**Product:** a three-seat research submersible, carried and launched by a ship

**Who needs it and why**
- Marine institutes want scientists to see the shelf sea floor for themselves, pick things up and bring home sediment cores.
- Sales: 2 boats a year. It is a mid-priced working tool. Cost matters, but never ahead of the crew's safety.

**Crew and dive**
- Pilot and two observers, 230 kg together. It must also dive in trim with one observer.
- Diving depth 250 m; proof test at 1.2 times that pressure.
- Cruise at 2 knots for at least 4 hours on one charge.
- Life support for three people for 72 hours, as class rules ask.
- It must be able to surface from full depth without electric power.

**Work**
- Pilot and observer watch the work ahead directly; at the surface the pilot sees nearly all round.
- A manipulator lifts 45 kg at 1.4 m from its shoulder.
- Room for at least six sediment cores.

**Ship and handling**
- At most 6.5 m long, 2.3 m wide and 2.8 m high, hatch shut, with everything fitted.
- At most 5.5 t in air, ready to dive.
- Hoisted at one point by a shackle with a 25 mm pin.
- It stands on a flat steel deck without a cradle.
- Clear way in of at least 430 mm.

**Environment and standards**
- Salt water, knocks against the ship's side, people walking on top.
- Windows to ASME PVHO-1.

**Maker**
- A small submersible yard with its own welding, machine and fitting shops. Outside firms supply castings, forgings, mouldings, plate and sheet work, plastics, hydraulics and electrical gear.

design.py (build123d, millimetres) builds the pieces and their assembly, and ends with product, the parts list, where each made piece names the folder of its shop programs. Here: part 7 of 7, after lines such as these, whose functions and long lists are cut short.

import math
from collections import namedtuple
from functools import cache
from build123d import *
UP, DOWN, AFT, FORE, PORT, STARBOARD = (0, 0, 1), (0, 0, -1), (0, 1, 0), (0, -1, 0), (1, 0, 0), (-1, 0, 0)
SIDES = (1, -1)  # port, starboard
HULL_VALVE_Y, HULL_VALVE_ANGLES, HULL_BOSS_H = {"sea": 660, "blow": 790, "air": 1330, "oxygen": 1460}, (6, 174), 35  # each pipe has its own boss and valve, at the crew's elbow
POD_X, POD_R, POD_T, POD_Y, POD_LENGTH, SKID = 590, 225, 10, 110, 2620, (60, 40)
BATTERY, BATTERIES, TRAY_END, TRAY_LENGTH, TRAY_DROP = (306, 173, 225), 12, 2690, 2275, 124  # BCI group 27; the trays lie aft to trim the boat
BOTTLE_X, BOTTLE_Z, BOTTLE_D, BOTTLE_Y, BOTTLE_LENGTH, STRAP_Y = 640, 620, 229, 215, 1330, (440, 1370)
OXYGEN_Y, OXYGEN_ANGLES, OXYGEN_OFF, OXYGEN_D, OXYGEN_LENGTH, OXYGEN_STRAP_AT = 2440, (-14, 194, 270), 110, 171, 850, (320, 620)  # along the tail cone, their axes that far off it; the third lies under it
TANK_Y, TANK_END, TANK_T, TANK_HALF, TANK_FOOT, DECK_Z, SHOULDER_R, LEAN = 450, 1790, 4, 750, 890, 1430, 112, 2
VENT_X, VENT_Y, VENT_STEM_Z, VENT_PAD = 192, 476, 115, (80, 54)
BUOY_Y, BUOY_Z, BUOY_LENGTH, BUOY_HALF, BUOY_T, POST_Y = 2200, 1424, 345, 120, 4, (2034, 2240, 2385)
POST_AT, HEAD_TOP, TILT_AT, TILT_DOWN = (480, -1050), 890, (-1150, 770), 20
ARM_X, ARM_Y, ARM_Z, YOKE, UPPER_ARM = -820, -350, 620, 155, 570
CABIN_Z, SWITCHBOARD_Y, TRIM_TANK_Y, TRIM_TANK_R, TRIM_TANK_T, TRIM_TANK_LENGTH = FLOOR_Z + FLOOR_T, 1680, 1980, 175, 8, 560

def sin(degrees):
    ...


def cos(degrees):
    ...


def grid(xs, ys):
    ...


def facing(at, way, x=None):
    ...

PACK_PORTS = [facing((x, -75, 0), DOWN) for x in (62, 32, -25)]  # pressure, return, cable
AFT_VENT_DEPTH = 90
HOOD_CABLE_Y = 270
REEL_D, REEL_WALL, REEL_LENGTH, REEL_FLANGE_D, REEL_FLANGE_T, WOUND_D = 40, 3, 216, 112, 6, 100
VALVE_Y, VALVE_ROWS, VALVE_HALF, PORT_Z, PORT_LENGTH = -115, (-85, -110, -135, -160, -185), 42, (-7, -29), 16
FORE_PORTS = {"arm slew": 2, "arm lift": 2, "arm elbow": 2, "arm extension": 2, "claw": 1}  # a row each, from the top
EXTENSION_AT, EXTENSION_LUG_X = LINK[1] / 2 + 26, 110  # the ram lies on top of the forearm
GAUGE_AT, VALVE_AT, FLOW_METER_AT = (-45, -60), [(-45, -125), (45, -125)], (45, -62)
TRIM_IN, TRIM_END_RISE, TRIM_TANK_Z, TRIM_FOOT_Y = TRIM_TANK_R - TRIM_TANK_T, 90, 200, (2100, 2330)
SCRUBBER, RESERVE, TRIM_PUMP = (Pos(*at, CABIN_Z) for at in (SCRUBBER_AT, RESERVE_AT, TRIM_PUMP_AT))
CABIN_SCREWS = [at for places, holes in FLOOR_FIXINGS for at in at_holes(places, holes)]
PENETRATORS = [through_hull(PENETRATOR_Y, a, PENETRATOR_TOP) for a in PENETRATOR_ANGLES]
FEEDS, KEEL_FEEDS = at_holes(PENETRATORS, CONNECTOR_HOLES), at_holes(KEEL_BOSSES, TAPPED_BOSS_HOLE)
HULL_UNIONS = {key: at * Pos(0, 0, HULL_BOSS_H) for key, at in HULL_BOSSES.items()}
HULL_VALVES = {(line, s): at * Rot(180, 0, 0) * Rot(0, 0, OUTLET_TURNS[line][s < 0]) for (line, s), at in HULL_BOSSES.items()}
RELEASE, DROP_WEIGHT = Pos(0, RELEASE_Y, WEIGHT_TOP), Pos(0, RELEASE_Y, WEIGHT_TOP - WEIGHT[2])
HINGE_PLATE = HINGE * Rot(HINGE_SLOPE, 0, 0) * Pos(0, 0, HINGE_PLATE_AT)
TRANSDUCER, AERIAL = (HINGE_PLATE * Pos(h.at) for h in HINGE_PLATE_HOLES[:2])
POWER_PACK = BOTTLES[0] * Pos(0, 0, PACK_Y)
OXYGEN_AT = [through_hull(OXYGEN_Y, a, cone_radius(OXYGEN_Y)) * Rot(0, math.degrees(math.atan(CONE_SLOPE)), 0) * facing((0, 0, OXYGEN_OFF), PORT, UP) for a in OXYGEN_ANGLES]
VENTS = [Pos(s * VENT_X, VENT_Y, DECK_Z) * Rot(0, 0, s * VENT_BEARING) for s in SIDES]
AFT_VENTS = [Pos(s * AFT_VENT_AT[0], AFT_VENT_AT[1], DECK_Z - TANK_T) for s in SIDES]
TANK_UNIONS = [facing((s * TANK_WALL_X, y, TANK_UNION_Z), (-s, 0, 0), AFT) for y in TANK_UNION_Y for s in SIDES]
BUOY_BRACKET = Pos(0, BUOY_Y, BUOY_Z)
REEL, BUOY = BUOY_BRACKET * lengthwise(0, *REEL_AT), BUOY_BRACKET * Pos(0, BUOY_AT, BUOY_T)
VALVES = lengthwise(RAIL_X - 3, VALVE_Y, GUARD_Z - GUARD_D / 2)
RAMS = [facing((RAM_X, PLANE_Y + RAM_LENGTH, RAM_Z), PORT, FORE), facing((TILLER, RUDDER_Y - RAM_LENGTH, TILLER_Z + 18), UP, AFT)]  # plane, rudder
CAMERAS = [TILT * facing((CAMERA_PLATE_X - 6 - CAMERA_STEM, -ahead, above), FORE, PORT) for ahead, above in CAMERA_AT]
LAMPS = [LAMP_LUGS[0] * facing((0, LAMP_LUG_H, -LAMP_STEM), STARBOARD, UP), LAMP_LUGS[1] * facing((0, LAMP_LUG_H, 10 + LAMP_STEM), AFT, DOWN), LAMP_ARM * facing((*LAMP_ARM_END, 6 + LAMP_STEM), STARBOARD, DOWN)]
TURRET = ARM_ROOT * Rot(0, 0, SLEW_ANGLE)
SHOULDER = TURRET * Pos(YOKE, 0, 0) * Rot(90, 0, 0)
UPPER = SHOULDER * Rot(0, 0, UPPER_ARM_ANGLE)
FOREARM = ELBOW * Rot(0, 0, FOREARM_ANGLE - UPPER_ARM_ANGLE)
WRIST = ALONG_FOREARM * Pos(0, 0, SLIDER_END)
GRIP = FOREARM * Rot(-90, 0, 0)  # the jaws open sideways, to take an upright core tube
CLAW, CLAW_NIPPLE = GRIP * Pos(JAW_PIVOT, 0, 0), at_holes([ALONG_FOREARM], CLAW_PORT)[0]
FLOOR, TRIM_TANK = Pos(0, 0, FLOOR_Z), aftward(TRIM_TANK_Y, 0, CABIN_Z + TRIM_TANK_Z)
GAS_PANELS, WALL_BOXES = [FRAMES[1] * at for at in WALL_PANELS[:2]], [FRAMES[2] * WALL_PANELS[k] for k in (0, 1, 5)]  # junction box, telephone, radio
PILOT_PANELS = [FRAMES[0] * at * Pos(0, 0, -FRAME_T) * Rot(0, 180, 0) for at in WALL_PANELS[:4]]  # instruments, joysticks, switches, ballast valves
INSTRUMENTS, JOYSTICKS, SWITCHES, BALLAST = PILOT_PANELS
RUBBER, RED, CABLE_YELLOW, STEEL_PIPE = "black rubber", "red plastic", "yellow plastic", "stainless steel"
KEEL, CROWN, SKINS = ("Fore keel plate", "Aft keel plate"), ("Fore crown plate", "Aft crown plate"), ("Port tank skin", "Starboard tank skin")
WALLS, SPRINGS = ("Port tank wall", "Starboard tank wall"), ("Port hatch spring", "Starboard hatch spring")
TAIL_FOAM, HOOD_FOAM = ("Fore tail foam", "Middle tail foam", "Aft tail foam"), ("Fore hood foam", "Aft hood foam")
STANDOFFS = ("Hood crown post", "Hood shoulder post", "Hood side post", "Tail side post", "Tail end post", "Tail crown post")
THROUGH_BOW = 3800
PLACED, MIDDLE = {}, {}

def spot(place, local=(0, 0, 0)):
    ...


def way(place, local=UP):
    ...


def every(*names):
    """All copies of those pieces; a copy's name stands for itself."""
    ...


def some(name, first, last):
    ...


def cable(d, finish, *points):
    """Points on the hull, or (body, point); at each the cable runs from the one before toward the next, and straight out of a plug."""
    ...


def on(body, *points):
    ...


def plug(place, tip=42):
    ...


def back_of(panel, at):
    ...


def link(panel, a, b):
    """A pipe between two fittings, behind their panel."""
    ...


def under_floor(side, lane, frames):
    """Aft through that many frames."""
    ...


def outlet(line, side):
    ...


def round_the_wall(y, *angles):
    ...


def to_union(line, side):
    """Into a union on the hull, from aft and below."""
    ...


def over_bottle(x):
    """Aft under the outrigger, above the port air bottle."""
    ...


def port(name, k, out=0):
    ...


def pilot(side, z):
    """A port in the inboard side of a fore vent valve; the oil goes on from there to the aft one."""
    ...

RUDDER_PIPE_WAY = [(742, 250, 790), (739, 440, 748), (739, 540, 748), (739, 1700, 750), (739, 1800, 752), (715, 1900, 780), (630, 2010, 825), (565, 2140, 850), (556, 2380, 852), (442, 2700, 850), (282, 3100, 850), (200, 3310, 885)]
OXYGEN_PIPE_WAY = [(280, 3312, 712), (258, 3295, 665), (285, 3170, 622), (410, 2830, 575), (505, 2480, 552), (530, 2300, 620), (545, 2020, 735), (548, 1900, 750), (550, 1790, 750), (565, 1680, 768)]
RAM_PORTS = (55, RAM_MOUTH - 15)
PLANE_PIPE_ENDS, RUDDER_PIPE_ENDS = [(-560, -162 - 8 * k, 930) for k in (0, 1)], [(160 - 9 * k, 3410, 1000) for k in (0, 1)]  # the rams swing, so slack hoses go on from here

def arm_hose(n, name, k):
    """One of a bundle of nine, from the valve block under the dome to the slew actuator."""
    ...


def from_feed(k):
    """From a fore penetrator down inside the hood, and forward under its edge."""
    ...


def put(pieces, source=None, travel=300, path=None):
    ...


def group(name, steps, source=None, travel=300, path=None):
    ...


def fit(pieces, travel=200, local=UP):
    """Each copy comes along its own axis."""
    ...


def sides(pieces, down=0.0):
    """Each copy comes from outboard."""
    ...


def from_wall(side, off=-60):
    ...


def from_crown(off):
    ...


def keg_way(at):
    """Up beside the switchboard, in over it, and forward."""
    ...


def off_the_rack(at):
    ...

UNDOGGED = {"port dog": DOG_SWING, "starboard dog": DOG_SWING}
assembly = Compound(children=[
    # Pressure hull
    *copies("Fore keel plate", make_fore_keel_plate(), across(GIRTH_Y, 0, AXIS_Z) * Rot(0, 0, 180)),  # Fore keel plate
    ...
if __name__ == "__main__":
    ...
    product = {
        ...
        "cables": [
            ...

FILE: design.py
            cable(8, RUBBER, spot(WALL_BOXES[0], (50, -110, 75)), (270, 1490, 1020), (100, 1420, 1190), (-100, 1400, 1200), (-255, 1250, 1165), (-345, 800, 1095), (-335, 600, 1080), spot(PILOT_PANELS[1], (-84, -95, 5))),
            cable(6, RUBBER, spot(WALL_BOXES[0], (-50, -70, 75)), (415, 1450, 880), (412, 1250, 850), (405, 800, 840), (402, 580, 830), spot(SWITCHES, (84, -95, 5))),
            cable(4, RUBBER, spot(JOYSTICKS, (-84, -120, 5)), (-325, 505, 1040), (-280, 505, 1020), (-275, 500, 940), (-330, 500, 860), (-385, 510, 835), spot(BALLAST, (-84, -95, 5))),
            *[cable(6, STEEL_PIPE, (s * BOTTLE_X, BOTTLE_Y + BOTTLE_LENGTH, BOTTLE_Z, *AFT), (s * 620, 1588, 635), (s * 580, 1585, 710), (s * 590, 1515, 780), *to_union("air", s)) for s in SIDES],
            cable(6, STEEL_PIPE, outlet("air", 1), *round_the_wall(1335, 25, 50, 75, 100, 125), (-315, 1325, 1080), (-312, 1290, 1005), back_of(GAS_PANELS[1], VALVE_AT[1])),
            cable(6, STEEL_PIPE, outlet("air", -1), (-450, 1332, 935), (-395, 1330, 935), (-358, 1300, 917), back_of(GAS_PANELS[1], VALVE_AT[0])),
            *[cable(6, STEEL_PIPE, *link(panel, a, b)) for panel in GAS_PANELS for a, b in ((VALVE_AT[0], GAUGE_AT), (VALVE_AT[1], FLOW_METER_AT), (GAUGE_AT, FLOW_METER_AT))],
            cable(6, STEEL_PIPE, back_of(GAS_PANELS[1], GAUGE_AT), (-425, 1310, 905), (-435, 1255, 865), (-435, 1180, 865), (-435, 550, 865), (-435, 470, 865), (-415, 420, 830), back_of(BALLAST, VALVE_AT[0])),
            cable(6, STEEL_PIPE, *link(BALLAST, *VALVE_AT)),
            cable(6, STEEL_PIPE, outlet("blow", 1), *round_the_wall(780, -20, -45), *round_the_wall(700, -75, -105), (-320, 600, 445), (-350, 520, 540), (-340, 465, 585), (-322, 450, 660), (-325, 450, 755), (-355, 452, 790), back_of(BALLAST, VALVE_AT[0])),
            cable(6, STEEL_PIPE, outlet("blow", -1), (-478, 770, 700), (-425, 630, 605), (-385, 505, 600), (-372, 462, 615), (-362, 450, 675), back_of(BALLAST, VALVE_AT[1])),
            *[cable(6, STEEL_PIPE, plug(HULL_UNIONS["blow", s]), (s * 630, HULL_VALVE_Y["blow"], 885), (s * 640, HULL_VALVE_Y["blow"], 1000, *UP)) for s in SIDES],
            *[cable(10, RUBBER, plug(union), (s * 265, VENT_Y, 1376), (s * 225, VENT_Y, 1360), (s * 197, VENT_Y, 1378), plug(vent, -18)) for s, union, vent in zip(SIDES, TANK_UNIONS, VENTS)],
            *[cable(10, STEEL_PIPE, plug(union, -42), (s * 425, VENT_Y, DECK_Z - TANK_T - 3, *UP)) for s, union in zip(SIDES, TANK_UNIONS)],
            cable(6, STEEL_PIPE, outlet("sea", 1), (458, 550, 868), (448, 480, 882), (436, 450, 905), (416, 450, 935), back_of(INSTRUMENTS, GAUGE_AT)),
            cable(8, STEEL_PIPE, outlet("sea", -1), (-460, 550, 872), (-452, 480, 888), (-468, 448, 860), (-476, 446, 770), (-445, 448, 705), back_of(BALLAST, FLOW_METER_AT)),
            cable(8, STEEL_PIPE, back_of(BALLAST, FLOW_METER_AT), (-416, 450, 665), (-392, 450, 560), (-330, 450, 452), (-245, 440, 378), (-150, 425, 355), *under_floor(-1, "trim water", 4)[1:],
                  (0, 2160, 350), (245, 2260, 375), (325, 2280, 460), (310, 2280, 520), spot(TRIM_PUMP, (45, 85, 75))),
            cable(8, STEEL_PIPE, plug(TRIM_PUMP * Pos(0, 85, 0), 125), (222, 2230, 665), (212, 2020, 695), (195, 1900, 690), (110, 1845, 658), spot(TRIM_TANK, (14, 0, -130))),
            *[cable(8, STEEL_PIPE, plug(valve, -20), *[spot(TRIM_TANK, (0, s * down, TRIM_TANK_LENGTH * (s < 0) + s * inside)) for down, inside in ((10, -25), (90, 25), (TRIM_IN - 1, 60))]) for s, valve in zip(SIDES, PLACED["Trim valve"])],
            *[cable(6, STEEL_PIPE, plug(at, OXYGEN_LENGTH), *[(s * x, y, z) for x, y, z in OXYGEN_PIPE_WAY], *to_union("oxygen", s)) for s, at in zip(SIDES, OXYGEN_AT)],
            cable(6, STEEL_PIPE, plug(OXYGEN_AT[2], OXYGEN_LENGTH), (70, 3312, 510), (200, 3295, 535), (300, 3258, 628), plug(OXYGEN_AT[0] * facing((0, 0, OXYGEN_LENGTH - 15), AFT), 22)),
            cable(6, STEEL_PIPE, outlet("oxygen", 1), (452, 1452, 940), (400, 1400, 935), (358, 1310, 917), back_of(GAS_PANELS[0], VALVE_AT[1])),
            cable(6, STEEL_PIPE, outlet("oxygen", -1), *round_the_wall(1450, 155, 130, 105, 80), (260, 1420, 1190), (295, 1350, 1060), (312, 1292, 1002), back_of(GAS_PANELS[0], VALVE_AT[0])),
            cable(2, "#f07a3c plastic", ("reel", spot(REEL, (0, WOUND_D / 2 + 1, 0))), ("buoy", spot(BUOY, (0, -110, 114)))),
            cable(3, "#e9e2d0 plastic", (0, POST_Y[0] + 14, BUOY_Z + 165), (45, 2125, BUOY_Z + 130), spot(BUOY_BRACKET, (BUOY_HALF - 2, 0, 118))),  # the strobe's lanyard
            cable(12, RUBBER, *from_feed(0), (640, -200, 930), (735, -420, 1030), (800, -560, 1038), (800, -700, 1020), (800, -860, 1064), (770, -1075, 1068), (560, -1215, 1080), (240, -1395, 1075), (130, -1380, 960),
                  (115, -1365, 760), (72, -1305, 690), (40, -1245, 760), plug(PLACED["Thruster connector"][0])),
            cable(14, RUBBER, (-58, -1215, 1290), (-165, -1225, 1300), (-225, -1230, 1225), (-165, -1235, 1160), (-70, -1238, 1160)),
            cable(10, CABLE_YELLOW, *from_feed(1), (660, -240, 960), (650, -370, 950), (630, -440, 820), (610, -560, 725), (570, -720, 690), (500, -820, 800), (482, -930, 980), (480, POST_AT[1] + 35, 1010)),
            cable(8, RUBBER, (480, POST_AT[1] + 35, 985), (485, -950, 1012), *on("camera head", (490, -885, 995), (487, -885, 935), (480, -925, HEAD_TOP))),
            cable(8, RUBBER, *on("cameras", plug(LAMPS[2], -125)), *on("camera head", (675, -790, 805), (595, -785, 840), (535, -905, 845))),
            *[cable(8, RUBBER, *on("cameras", plug(at, -105)), *on("camera head", (335, -900, z + 85), (385, -835, z + 65), (425, -905, z + 10))) for at, z in zip(CAMERAS, (850, 770))],
            *[cable(8, RUBBER, *from_feed(2)[:-1], (720, 240 - off, 760), (775, 250 - off, 660), (800, 262 - off, 470), (850, 240 - off, 340 + off), (868, 100, 291 + off), (868, -100, 281 + off), (830, -165, 330 + off), plug(LAMPS[0], -125))
              for off in (0, 10)],
            cable(8, RUBBER, *from_feed(3), (675, -60, 900), (685, -100, 1000), (715, -115, 1028), spot(VALVES, (0, -50, -40))),
            cable(8, RUBBER, *from_feed(4), (-660, -130, 880), plug(LAMPS[1], -125)),
            cable(6, CABLE_YELLOW, ("hatch", spot(HINGE_PLATE, (14, 110, 30))), ("hatch", spot(HINGE_PLATE, (120, 60, 25))), (205, 500, 1980), (195, 560, 1820), (150, 535, 1700), (215, 530, 1600), (250, 470, 1520), (300, 350, 1470), (420, 170, 1438),
                  (560, 110, 1375), (625, 100, 1290), (622, 100, 1180), (605, 100, 1080), (615, 110, 920), (600, 150, 865), (562, 222, 905), (525, 232, 1060), (455, 230, 1185), (300, 232, 1275), (0, 232, 1350), (-300, 232, 1285),
                  (-475, 232, 1225), (-520, 265, 1218), plug(FEEDS[5])),
            cable(6, CABLE_YELLOW, ("hatch", spot(AERIAL, (-14, 0, 10))), (-205, 500, 1980), (-195, 560, 1820), (-150, 530, 1700), (-100, 505, 1580), (-55, 495, 1480), (-15, 480, 1475)),
            cable(8, RUBBER, (-15, 480, 1475), (5, 455, 1525), (10, 385, 1562), (3, 300, 1545), (0, HOOD_CABLE_Y, 1490), (0, HOOD_CABLE_Y, 1440), (-80, 295, 1385), (-330, 330, 1325), (-480, 328, 1262), plug(FEEDS[7])),
            cable(8, RUBBER, plug(FEEDS[6]), (-478, 280, 1260), (-400, 290, 1335), (0, 330, 1400), (400, 345, 1350), (660, 345, 1210), (697, 345, 1080), (690, 340, 880), *over_bottle(676), (640, 1575, 725), plug(POWER_PACK * PACK_PORTS[2], PORT_LENGTH)),
            *[cable(8, STEEL_PIPE, port("supply", k), port("supply", k, 60), (738 - 20 * k, 110, 860), (716 - 16 * k, 250, 788), *over_bottle(712 - 18 * k), (706 - 26 * k, 1580, 718), plug(POWER_PACK * PACK_PORTS[k], PORT_LENGTH)) for k in (0, 1)],
            *[cable(6, STEEL_PIPE, pilot(s, 100), (s * 90, 458, 1505), (s * 40, 462, 1440), (s * 25, 420, 1385 + 5 * s), (40, 372, 1378 + 5 * s), (130, 366, 1368 + 5 * s), (400, 368, 1322 + 6 * s), (635, 368, 1185 + 6 * s), (672 + 5 * s, 368, 1070), (670 + 5 * s, 362, 910),
                    (700, 300, 850 + s * 8), (725 + s * 8, 190, 915), port("vents", k, 150), port("vents", k)) for k, s in enumerate(SIDES)],
            *[cable(6, STEEL_PIPE, pilot(s, 130), (s * 100, 470, 1540), (s * 75, 490, 1440), (s * 125, 515, 1378), (s * 240, 533, 1382), plug(union)) for s, union in zip(SIDES, TANK_UNIONS[2:])],
            *[cable(6, STEEL_PIPE, plug(union, -42), (s * 445, 570, 1380), (s * 470, 700, 1360), (s * 472, 1600, 1310), (s * 472, 1720, 1305), plug(vent, -AFT_VENT_DEPTH)) for s, union, vent in zip(SIDES, TANK_UNIONS[2:], AFT_VENTS)],
            *[cable(6, RUBBER, *arm_hose(n, *at)) for n, at in enumerate((name, k) for name, count in FORE_PORTS.items() for k in range(count))],
            cable(12, RUBBER, (ARM_X - 55, -288, ARM_Z + 42), (ARM_X - 50, -295, 720), (ARM_X - 20, -322, 775), ("turret", spot(SHOULDER, (-45, 165, 0))), ("turret", spot(SHOULDER, (0, 60, 0)))),
            cable(12, RUBBER, ("turret", spot(SHOULDER, (-30, 52, 22))), ("turret", spot(SHOULDER, (10, 150, 25))), ("turret", spot(SHOULDER, (110, 120, 25))), *on("upper arm", *[spot(UPPER, at) for at in ((210, 90, 25), (310, 48, 25), (420, 95, 25), (510, 125, 25), (555, 58, 22))])),
            cable(8, RUBBER, *on("upper arm", spot(UPPER, (550, -56, 20)), spot(UPPER, (555, -120, 70)), spot(UPPER, (595, -75, 115))), *on("forearm", *[spot(FOREARM, at) for at in ((80, 10, 100), (150, 60, 70), (165, EXTENSION_AT, 18))])),
            cable(8, RUBBER, *on("upper arm", spot(UPPER, (565, -60, 20)), spot(UPPER, (570, -135, 80)), spot(UPPER, (610, -85, 130))),
                  *on("forearm", *[spot(FOREARM, at) for at in ((90, 10, 115), (250, 55, 60), (430, 60, 55), (480, EXTENSION_AT, 18))])),
            cable(8, RUBBER, *on("upper arm", spot(UPPER, (550, -56, -20)), spot(UPPER, (555, -120, -65)), spot(UPPER, (595, -75, -95))),
                  *on("forearm", *[spot(FOREARM, at) for at in ((80, 20, -90), (260, 25, -70), (430, 40, -70), (470, 95, -70))]),  # from here a free loop of 600 spans the 370 to the nipple at full stroke
                  *on("slider", *[spot(FOREARM, at) for at in ((320, 190, -75), (420, 270, -85), (525, 170, -100), (522, 40, -100))], plug(CLAW_NIPPLE, 26))),
            *[cable(6, STEEL_PIPE, port("plane", k), port("plane", k, 45 - 15 * k), (705, 20 - 15 * k, 975), (665 + 10 * k, -70, 985), (610, -190 - 8 * k, 1000), (480, -185 - 8 * k, 900), (400, -162 - 8 * k, 560), (0, -142 - 8 * k, 285),
                    (-400, -162 - 8 * k, 560), (*end, *DOWN)) for k, end in enumerate(PLANE_PIPE_ENDS)],
            *[cable(6, RUBBER, (*end, *UP), (-595, -145 - 33 * k, 1035), (-670, -50 - 135 * k, 1058), ("plane ram", plug(RAMS[0] * Pos(x, 0, 0), 19))) for k, (end, x) in enumerate(zip(PLANE_PIPE_ENDS, RAM_PORTS))],
            *[cable(6, STEEL_PIPE, port("rudder", k), port("rudder", k, 100), (752 - 10 * k, 140, 870), *[(x - 9 * k, y, z) for x, y, z in RUDDER_PIPE_WAY], (*end, *DOWN)) for k, end in enumerate(RUDDER_PIPE_ENDS)],
            *[cable(6, RUBBER, (*end, *UP), (175, 3435 + 60 * k, 1140), (190 + 10 * k, 3530 + 160 * k, 1195), ("rudder ram", plug(RAMS[1] * facing((x, 0, 0), FORE), 19))) for k, (end, x) in enumerate(zip(RUDDER_PIPE_ENDS, RAM_PORTS))],
        ],
        "order": [
            # The hull and all that is welded to it
            *put("Fore keel plate"), *put("Aft keel plate", AFT), *put("Ring frame", UP, 1100), *put("Trim bracket", UP, 600), *put("Trim post", UP),
            *put("Fore crown plate", UP, 600), *put("Aft crown plate", UP, 600), *fit("Keg eye", 100, AFT), *put("Tail cone", AFT), *put("Stern boss", AFT), *put("Seat course-1", FORE), *put("Seat course-2", FORE),
            *put("Floor bearer", FORE), *put("Dome seat", FORE), *put("Tower collar", UP), *put("Tower shell", UP), *fit((*some("Viewport seat", 1, 7), *some("Tapped boss", 5, 7))), *put("Hatch seat", UP), *sides("Hinge lug"), *put("Hatch stop bar", PORT, 500),
            *fit(("Penetrator boss", "Hull boss", *some("Tapped boss", 8, 9), "Vent pad", *STANDOFFS)), *fit("Oxygen saddle", 100, PORT), *fit("Oxygen strap", 100),
            *put(("Lift eye", "Deck post"), UP), *put(("Release boss", "Weight chock", "Weight guide"), DOWN), *sides("Cradle", down=0.9), *sides(("Bottle saddle", "Outrigger", "Fairing stay")), *sides("Stay pad"),
            *[step for k, s in ((1, 1), (2, -1)) for step in group(f"pod {k}", [
                *put(f"Pod shell-{k}"), *put((*some("Tray runner", 2 * k - 1, 2 * k), *some("Tray guide", 2 * k - 1, 2 * k)), FORE, POD_LENGTH), *put(f"Tray stop-{k}", AFT), *put(f"Fore band-{k}", FORE), *put(f"Aft band-{k}", AFT, 700), *put(f"Skid-{k}", DOWN),
                *put((*some("Band plate", 2 * k - 1, 2 * k), f"Strut foot-{k}"), UP), *put(f"Pod ring-{k}", FORE),
                *put(f"Tail ring-{k}", AFT), *put(f"Pod tail-{k}", AFT), *put(f"Tapped boss-{k}", AFT), *fit(some("Anode pad", 4 * k - 3, 4 * k), local=PORT), *fit((f"Side boss-{k}", f"Side boss-{k + 2}"))], (s, 0, 0), 600)],
            *sides(("Bottle strap", "Guard pad", "Rail brace")), *sides("Side rail"), *put("Aft strut", UP), *put("Fore strut", UP), *put("Side beam", UP), *put("Guard sleeve", FORE), *put("Pillow pad", UP), *sides(some("Guard eye", 2, 3)),
            *put("Valve bracket", PORT), *put("Plane ram lug", STARBOARD), *put("Rail cap", FORE), *put("Lamp lug-2", PORT, 100),
            *sides("Stern vane"), *put("Upper fin", UP), *put("Skeg", DOWN), *put("Propeller ring", AFT, 500), *put("Rudder ram lug", PORT), *put("Rudder boss-1", AFT),
            *group("stern bearing", [
                *put("Bearing housing"), *put(("Thrust cup-1", "Thrust cone-1"), FORE), *put(("Thrust cup-2", "Thrust cone-2"), AFT), *put("Propeller shaft", AFT, 400), *put("Shaft locknut", FORE), *put("Shaft key-1", PORT),
                *put("Bearing housing seal", FORE)], AFT, 800),
            *group("stern gland", [*put("Seal housing"), *put("Backup seal", AFT), *put("Face seal", AFT), *put("Stern bush", AFT), *fit("Bush screw", 60), *put("Seal housing seal", FORE)], AFT, 600), *fit("Stern screw", 600), *put("Shaft key-2", PORT, 100),
            *group("propeller", [*put("Propeller hub"), *fit("Propeller blade", local=PORT)], AFT, 400), *put("Propeller washer", AFT), *put("Propeller nut", AFT),
            *put("Stern rail", AFT), *sides("Stern strut"),
            # Inside, through the open bow
            *put(("Reducer case", "Reducer sun", "Reducer carrier"), FORE, THROUGH_BOW), *put("Reducer screw", FORE, THROUGH_BOW), *put(("Motor stator", "Motor rotor"), FORE, THROUGH_BOW), *put("Motor screw", FORE, THROUGH_BOW),
            *[step for k, at in enumerate(HULL_VALVES.values(), 1) for step in put(f"Hull valve-{k}", path=[[250 * v for v in way(at)], (0, -THROUGH_BOW, 0)])], *fit("Hull union", 60),
            *group("cabin", [
                *put("Floor"), *put("Floor ledge", DOWN),
                *put("Switchboard", UP, 600), *fit(some("Cabin screw", 5, 7), 600),
                *fit(("Contactor", "Breaker", "Main controller", "Thruster controller", "Battery switch", "Stop button-1", "Board spacer")), *fit(("Device screw", "Alarm board")), *fit("Panel nut-25", 200), *fit("Board screw"),
                *put(("Scrubber", "Reserve battery", "Trim pump"), UP, 600), *fit(some("Cabin screw", 8, len(CABIN_SCREWS)), 600),
                *group("trim tank", [*put("Trim tank shell"), *put("Trim tank end-1", FORE), *put("Trim tank end-2", AFT), *put("Trim tank foot", DOWN), *fit(some("Tapped boss", 3, 4)), *fit("Trim valve")], UP),
                *fit("Trim tank screw")],
                path=[(0, 0, 140), (0, -THROUGH_BOW, 0)]),
            *put("Floor screw", path=[(0, 0, 560), (0, -THROUGH_BOW, 0)]),
            *[step for keg in every("Soda lime keg") for at in [MIDDLE[keg]] for step in put(keg, path=keg_way(at))],
            {"put": every("Keg lashing"), "in_place": "tied"},
            *[step for weight in every("Trim weight") for step in put(weight, path=off_the_rack(MIDDLE[weight]))], *[step for collar in every("Trim collar") for step in put(collar, path=off_the_rack(MIDDLE[collar]))],
            *put("Radio", path=from_crown(-60)), *put(some("Wall screw", 17, 18), path=from_crown(-110)),
            *group("air panel", [*put("Air panel"), *fit(("Barometer", "Oxygen meter", "Carbon dioxide meter", "Rotary switch-5")), *fit(some("Panel nut", 26, 29))], path=from_crown(-125)),
            *put(some("Wall screw", 19, 20), path=from_crown(-110)),

            *put("Junction box", path=from_wall(1)), *put("Telephone", path=from_wall(-1, -100)), *put(some("Wall screw", 13, 14), path=from_wall(1, -110)), *put(some("Wall screw", 15, 16), path=from_wall(-1, -110)),
            *group("oxygen panel", [*put("Oxygen panel"), *fit(("Gauge-1", "Gas valve-1", "Gas valve-2", "Flow meter")), *fit(some("Panel nut", 1, 4))], path=from_wall(1)), *put(some("Wall screw", 1, 2), path=from_wall(1)),
            *group("breathing panel", [*put("Breathing panel"), *fit(("Gauge-2", "Breathing regulator", "Gas valve-3", "Gas valve-4")), *fit(some("Panel nut", 5, 8))], path=from_wall(-1)), *put(some("Wall screw", 3, 4), path=from_wall(-1)),
            *put("Release bush-1", path=[(0, 0, 610), (0, -THROUGH_BOW, 0)]), *put(("Release bush-2", "Weight pad"), DOWN),
            *group("release", [*put("Release shaft"), *put("Release handle", PORT), *put("Release seal", DOWN)], path=[(0, 0, 610), (0, -THROUGH_BOW, 0)]), *put("Release clip", DOWN), *put("Release toggle", PORT, 100),
            {**put("Weight hanger", DOWN)[0], "turn": {"at": spot(RELEASE), "axis": list(UP), "angle": 90}}, *put("Drop weight", DOWN), *fit("Weight screw"), *put("Floor lid", path=[(0, 0, 400), (0, -THROUGH_BOW, 0)]),
            *group("stool", [*put("Pilot stool"), *put("Stool cushion", UP)], path=[(0, 0, 120), (0, -THROUGH_BOW, 0)]),
            *put(some("Cabin screw", 1, 4), path=[(0, 0, 560), (0, -THROUGH_BOW, 0)]), *put("Monitor", path=from_crown(5)), *put("Monitor screw", path=from_crown(-110)),
            *[step for k, side, fittings in ((1, 1, ("Depth gauge", "Compass", "Battery meter", "Insulation monitor")), (2, -1, "Joystick"), (3, 1, ("Stop button-2", *some("Rotary switch", 1, 3))),
                                             (4, -1, ("Gas valve-5", "Gas valve-6", "Rotary switch-4", "Flood valve")))
              for step in group(f"pilot panel {k}", [*put(f"Pilot panel-{k}"), *fit(fittings), *fit(some("Panel nut", 4 * k + 5, 4 * k + 8))], path=from_wall(side, 60))
              + put(some("Wall screw", 2 * k + 3, 2 * k + 4), path=from_wall(side, 110))],
            *[step for k in (1, 2) for step in group(f"penetrator {k}", [
                *put(f"Penetrator plate-{k}"), *fit(f"Penetrator seal-{k}", local=DOWN), *fit(some("Hull connector", 4 * k - 3, 4 * k))],
                way(PENETRATORS[k - 1]), 200)], *fit("Penetrator screw"),
            # Pods, windows and hatch
            *fit((*some("Hull connector", 9, 10), "Pod connector", "Charging socket"), 60),
            *[step for k in (1, 2) for step in group(f"battery tray {k}", [
                *put(f"Battery tray-{k}"), *put(some("Tray end", 2 * k - 1, 2 * k), UP), *put(f"Tray handle-{k}", FORE), *put((*some("Battery", BATTERIES * (k - 1) + 1, BATTERIES * k), f"Fuse box-{k}"), UP),
                *put(f"Battery bar-{k}", UP), *fit((*some("Battery stud", 4 * k - 3, 4 * k), *some("Fuse box screw", 2 * k - 1, 2 * k)), 300),
                *fit((*some("Battery nut", 4 * k - 3, 4 * k), *some("Battery nut", 4 * k + 5, 4 * k + 8)))], FORE, 3000)],
            *put(("Cross bar", "Pod seal"), FORE), *fit(("Cross bar screw", "Catalyst")),
            *[step for k in (1, 2) for step in group(f"pod cap {k}", [*put(f"Cap ring-{k}"), *put(f"Pod nose-{k}", FORE), *put(f"Nose boss-{k}", FORE)], FORE)],
            *put("Draw bolt seal", FORE), *fit("Draw bolt", 400), *fit(("Anode", "Relief valve"), 40), *put("Air bottle", FORE, 2000), *put(some("Pod clamp", 1, 2), FORE), *put(some("Pod clamp", 3, 4), AFT), *put("Arm base", FORE),
            *[step for k, out in enumerate((PORT, STARBOARD, DOWN), 1) for step in put(f"Oxygen bottle-{k}", path=[[545 * v for v in way(OXYGEN_AT[k - 1], DOWN)], [600 * v for v in out]])], *put("Power pack", path=[(0, 270, 0), (500, 0, 0)]),
            *put(("Hatch seal", "Spring arbor", *SPRINGS), UP), *put("Hinge collar", UP), *fit(("Catch case", "Catch pin")),
            *group("hatch", [
                *put("Hatch ring"), *put("Hatch dish", UP), *put(("Viewport seat-8", "Dog gland"), UP), *put(("Hatch handle", "Hinge cheek"), UP), *put("Dog post", DOWN), *put("Dog stop", DOWN),
                *[step for k in (1, 2) for step in group(f"spindle {k}", [*put(f"Dog spindle-{k}"), *put(f"Spindle seal-{k}", DOWN)], UP)]], path=[(0, 0, 45), (0, 300, 150)]),
            *put("Hinge pin", PORT, 500), *fit(some("Hinge washer", 1, 2)), *fit("Hinge screw"),
            *group("hinge plate", [*put("Hinge plate"), *put("Aerial bracket", UP), *fit(("Transducer", "Aerial"))], way(HINGE_PLATE)), *fit("Hinge plate screw"),  # its screws wind the springs
            *put("Hatch dog", path=[(0, 0, -850), (0, -THROUGH_BOW, 0)]),
            *[step for pin, at in zip(every("Dog pin"), PLACED["Dog pin"]) for step in put(pin, path=[[60 * v for v in way(at, DOWN)], (0, 0, -850), (0, -THROUGH_BOW, 0)])],
            *put("Dome", FORE), *put("Dome seal", FORE), *put("Dome ring", FORE), *fit("Dome screw"),
            *fit("Viewport pane"), *fit("Viewport gasket"), *fit("Viewport ring"), *fit("Viewport screw"),
            # Tanks, fairings and deck gear
            *put(HOOD_FOAM, UP, 600),
            *[step for k, s in ((1, 1), (2, -1)) for step in group(f"tank {k}", [
                *put(SKINS[k - 1]), *put(WALLS[k - 1], DOWN, 600), *put(f"Tank bulkhead-{2 * k - 1}", FORE), *put(f"Tank bulkhead-{2 * k}", AFT), *put(some("Fairing tab", 6 * k - 5, 6 * k), (s, 0, 0)), *put(f"Fore tread-{k}", UP),
                *fit((f"Vent valve-{k}", f"Tank union-{k}", f"Tank union-{k + 2}"), 100), *put(f"Vent nut-{k}", DOWN, 600), *put((f"Vent nut-{k + 2}", f"Vent nut-{k + 4}"), path=[(s * 290, 0, 0), (0, 0, -700)]),
                *put(f"Aft vent valve-{k}", path=[(0, 0, -40), (s * 170, 0, 0), (0, 0, -700)]), *put(f"Vent nut-{k + 6}", UP), *put(f"Deck foam-{k}", DOWN, 600),
                *[step for n in (k, k + 2) for step in put(f"Tank foam-{n}", (s * sin(LEAN), 0, -cos(LEAN)), 500)], *put(f"Tank foam-{k + 4}", path=[(0, 600, 0), (s * 120, 0, 0), (0, 0, -500)]),
                *[step for n in (k + 6, k + 8) for step in put(f"Tank foam-{n}", (s * sin(LEAN), 0, -cos(LEAN)), 500)],
                *put((*some("Tread", 2 * k - 1, 2 * k), f"Short tread-{k}"), UP)], path=[(0, 0, 65), (s * 900, 0, 0)])],
            *fit("Tank bolt", 60), *fit(("Tower connector", "Cabin relief valve", "Equalising valve"), 60),
            *[step for k, (s, aft) in enumerate(grid(SIDES, SIDES)) for step in put(some("Tank nut", 2 * k + 1, 2 * k + 2), path=[(0, aft * 150, 0), (0, 0, -68), (s * 400, 0, 0)])],
            *put("Keel foam", DOWN), *put("Bay foam", DOWN), *put(TAIL_FOAM, UP, 600), *put("Hood", path=[(0, -300, 0), (0, 0, 900)]), *put("Tail fairing", UP, 900), *fit(("Fairing washer", "Post washer"), 60), *fit(("Fairing screw", "Post screw"), 60),
            *put("Strobe", UP), *group("buoy bracket", [*put("Buoy bracket"), *put(("Buoy latch", "Buoy link"), DOWN), *fit("Latch nut")], UP), *fit(some("Buoy bracket screw", 1, 2)),
            *group("reel", [*put("Buoy reel"), *fit("Reel flange"), {"put": every("Buoy line"), "in_place": "wound"}, *put("Reel axle", PORT)], UP),
            *fit(some("Hinge washer", 3, 4)), *fit(some("Buoy bracket screw", 3, 4)), *put("Marker buoy", UP),
            # Rudder, bow plane, thruster, cameras and lamps
            *put("Rudder bush-1", UP, 900), *group("rudder", [*put("Rudder stock"), *put("Rudder blade", AFT), *put("Tiller", UP)], UP, 900), *put(("Ram barrel-2", "Ram rod-2"), UP), *fit(some("Ram pin", 3, 4)),
            *group("top plate", [*put("Top plate"), *put("Rudder boss-2", DOWN), *put("Rudder bush-2", DOWN)], UP), *fit("Top plate screw"), *put("Stern tread", UP),
            *group("upper guard", [*put("Upper guard"), *put("Thruster lug", AFT), *put("Head brace", DOWN), *put("Guard eye-1", UP)], FORE), *fit("Sleeve bolt"), *fit("Sleeve nut", 60),
            *group("plane", [
                *put("Plane rim"), *fit("Plane frame"), *sides("Plane stub"), *put("Plane lever", STARBOARD), *sides("Plane collar"), *fit("Plane sheet"), *fit("Plane washer"), *fit("Plane screw"), *sides("Pillow block")], UP, 500),
            *fit("Pillow washer"), *fit("Pillow screw"), *put(("Ram barrel-1", "Ram rod-1"), path=[(0, 0, -37), (-300, 0, 0)]), *fit(some("Ram pin", 1, 2), 40),
            *group("thruster", [
                *put("Thruster barrel"), *put("Thruster fin", FORE), *put("Thruster stator", UP, 400),
                *group("thruster rotor", [
                    *put("Thruster shaft"), *put("Thruster rotor", UP, 500), *put(("Bearing inner ring-1", "Bearing outer ring-1"), DOWN), *put(("Bearing inner ring-2", "Bearing outer ring-2"), UP)], UP, 600),
                *group("thruster cap", [*put("Thruster cap"), *put("Thruster O-ring-1", UP), *fit("Thruster connector")], DOWN), *fit("Thruster cap screw"), *put("Bearing spring", UP),
                *group("thruster nose", [*put("Thruster nose"), *put("Thruster duct", UP), *fit("Duct stay", local=PORT), *put("Thruster seal", UP), *put("Thruster O-ring-2", DOWN)], UP),
                *fit("Thruster nose screw"), *put("Drive pin", PORT, 60), *put("Thruster propeller", UP), *put("Thruster nut", UP)], UP, 600),
            *fit("Thruster bolt", 60),
            *group("camera head", [
                *put(("Tilt case", "Tilt shaft")), *put(("Pan case", "Pan output"), UP), *fit("Pan flange screw"),
                *group("head lamp", [*put(("Lamp-3", "Lamp glass-3")), *put("Lamp arm", STARBOARD), *fit("Lamp screw-3")], PORT), *fit("Lamp arm nut"),
                *group("cameras", [*put("Camera plate"), *put(("Camera-1", "Camera port-1"), STARBOARD), *put(("Camera-2", "Camera port-2"), STARBOARD), *fit("Camera screw")], STARBOARD), *fit("Camera plate screw", 30)], DOWN),
            *fit("Pan case screw"), *put(("Lamp-2", "Lamp glass-2"), FORE), *fit("Lamp screw-2", 60),
            *put("Valve block", path=[(0, 0, -30), (0, 212, 0), (400, 0, 0)]), *fit("Valve screw"),
            # Core rack, manipulator, lower guard and floats
            *group("core rack", [*put("Core tray"), *put("Rack pole", UP), *put("Core holder", UP, 500), *put("Core tube", UP, 500), *put("Core cap", UP), *put("Core valve", UP)], path=[(-50, 0, 0), (0, -400, 0)]), *fit("Rack screw"),
            *group("arm", [
                *put(("Actuator case-1", "Actuator shaft-1")),
                *group("yoke", [*put("Link end plate-1"), *fit("Yoke cheek"), *put(("Actuator case-2", "Actuator shaft-2"), way(TURRET, PORT)), *fit(some("Actuator foot screw", 1, 4))], way(TURRET, PORT)), *fit(some("Cheek screw", 1, 8)),
                *group("upper arm", [
                    *put("Upper arm tube"), *fit(some("Link cheek", 1, 2)), *put("Link end plate-2", way(UPPER, PORT)), *put(("Actuator case-3", "Actuator shaft-3"), way(UPPER, PORT)),
                    *fit(some("Actuator foot screw", 5, 8))], way(UPPER, PORT)), *fit(some("Cheek screw", 9, 16)),
                *group("forearm", [
                    *put("Forearm tube"), *fit(some("Link cheek", 3, 4)), *put("Extension lug", way(FOREARM, AFT)), *fit("Slide guide-1"), *fit("Slide guide-2"), *fit("Guide screw"),
                    *put(("Extension barrel", "Extension rod"), way(WRIST)), *fit("Extension nut-1"),
                    *group("slider", [
                        *put("Wrist plate"), *fit("Claw cheek"), *put("Slider tube", way(WRIST, DOWN)), *put(("Claw cylinder", "Claw rod"), way(WRIST, DOWN), 600), *fit(("Claw screw", "Claw nipple")),
                        *group("jaws", [*put("Crosshead"), *[step for k in (1, 2) for step in group(f"jaw {k}", [*put(f"Jaw-{k}"), *fit(f"Jaw block-{k}")], way(WRIST))], *fit("Crosshead pin")], way(WRIST)),
                        *put("Jaw spacer", way(GRIP, AFT)), *fit("Jaw pin")], way(WRIST), 600),
                    *fit("Extension nut-2")], way(WRIST)), *fit(some("Cheek screw", 17, 24))], FORE, 400),
            *fit("Actuator base screw", 60),
            *group("lower guard", [*put("Lower guard"), *fit("Guard clamp-3", 750), *fit(("Guard cap", "Guard spacer")), *put("Lamp lug-1", UP), *put(("Lamp-1", "Lamp glass-1"), STARBOARD), *fit("Lamp screw-1")], path=[(0, 0, -10), (0, -1000, 0)]), *fit("Guard screw"), *fit(some("Guard clamp", 1, 2), 120),
            *sides("Side panel"), {"put": every("Panel lashing"), "in_place": "tied"}, *sides(("White float-4", "White float-9"), down=1.2), *fit(([f"White float-{k}" for k in (1, 2, 3, 5, 6, 7, 8, 10)], "Blue float"), 30),
            {"put": every("Float lashing", "Guard tie", "Rail tie"), "in_place": "tied"},
        ],
        "show": [
            {"move": {"propeller": 540, "thruster": 900, "plane": 25, "rudder": 30, "pan": -35, "tilt": -25, "arm lift": 30, "arm elbow": -35}, "seconds": 1.5},
            {"move": {"propeller": 1080, "thruster": 1800, "plane": -15, "rudder": -30, "pan": -50, "tilt": 10, "arm slew": -70, "claw": 40}, "seconds": 1.5},
            {"move": {"arm slew": -75, "arm elbow": -40, "arm extension": 280, "plane": 0, "rudder": 0}, "seconds": 1},
            {"move": {"claw": 8, **UNDOGGED}, "seconds": 0.7},
            {"move": {"arm lift": 50, "arm elbow": -25, "arm extension": 60, "pan": -20, "tilt": -10, "hatch": 95}, "seconds": 1.5},
        ],
        "spec": {"grams": 5000000, "volts": 120},
    }
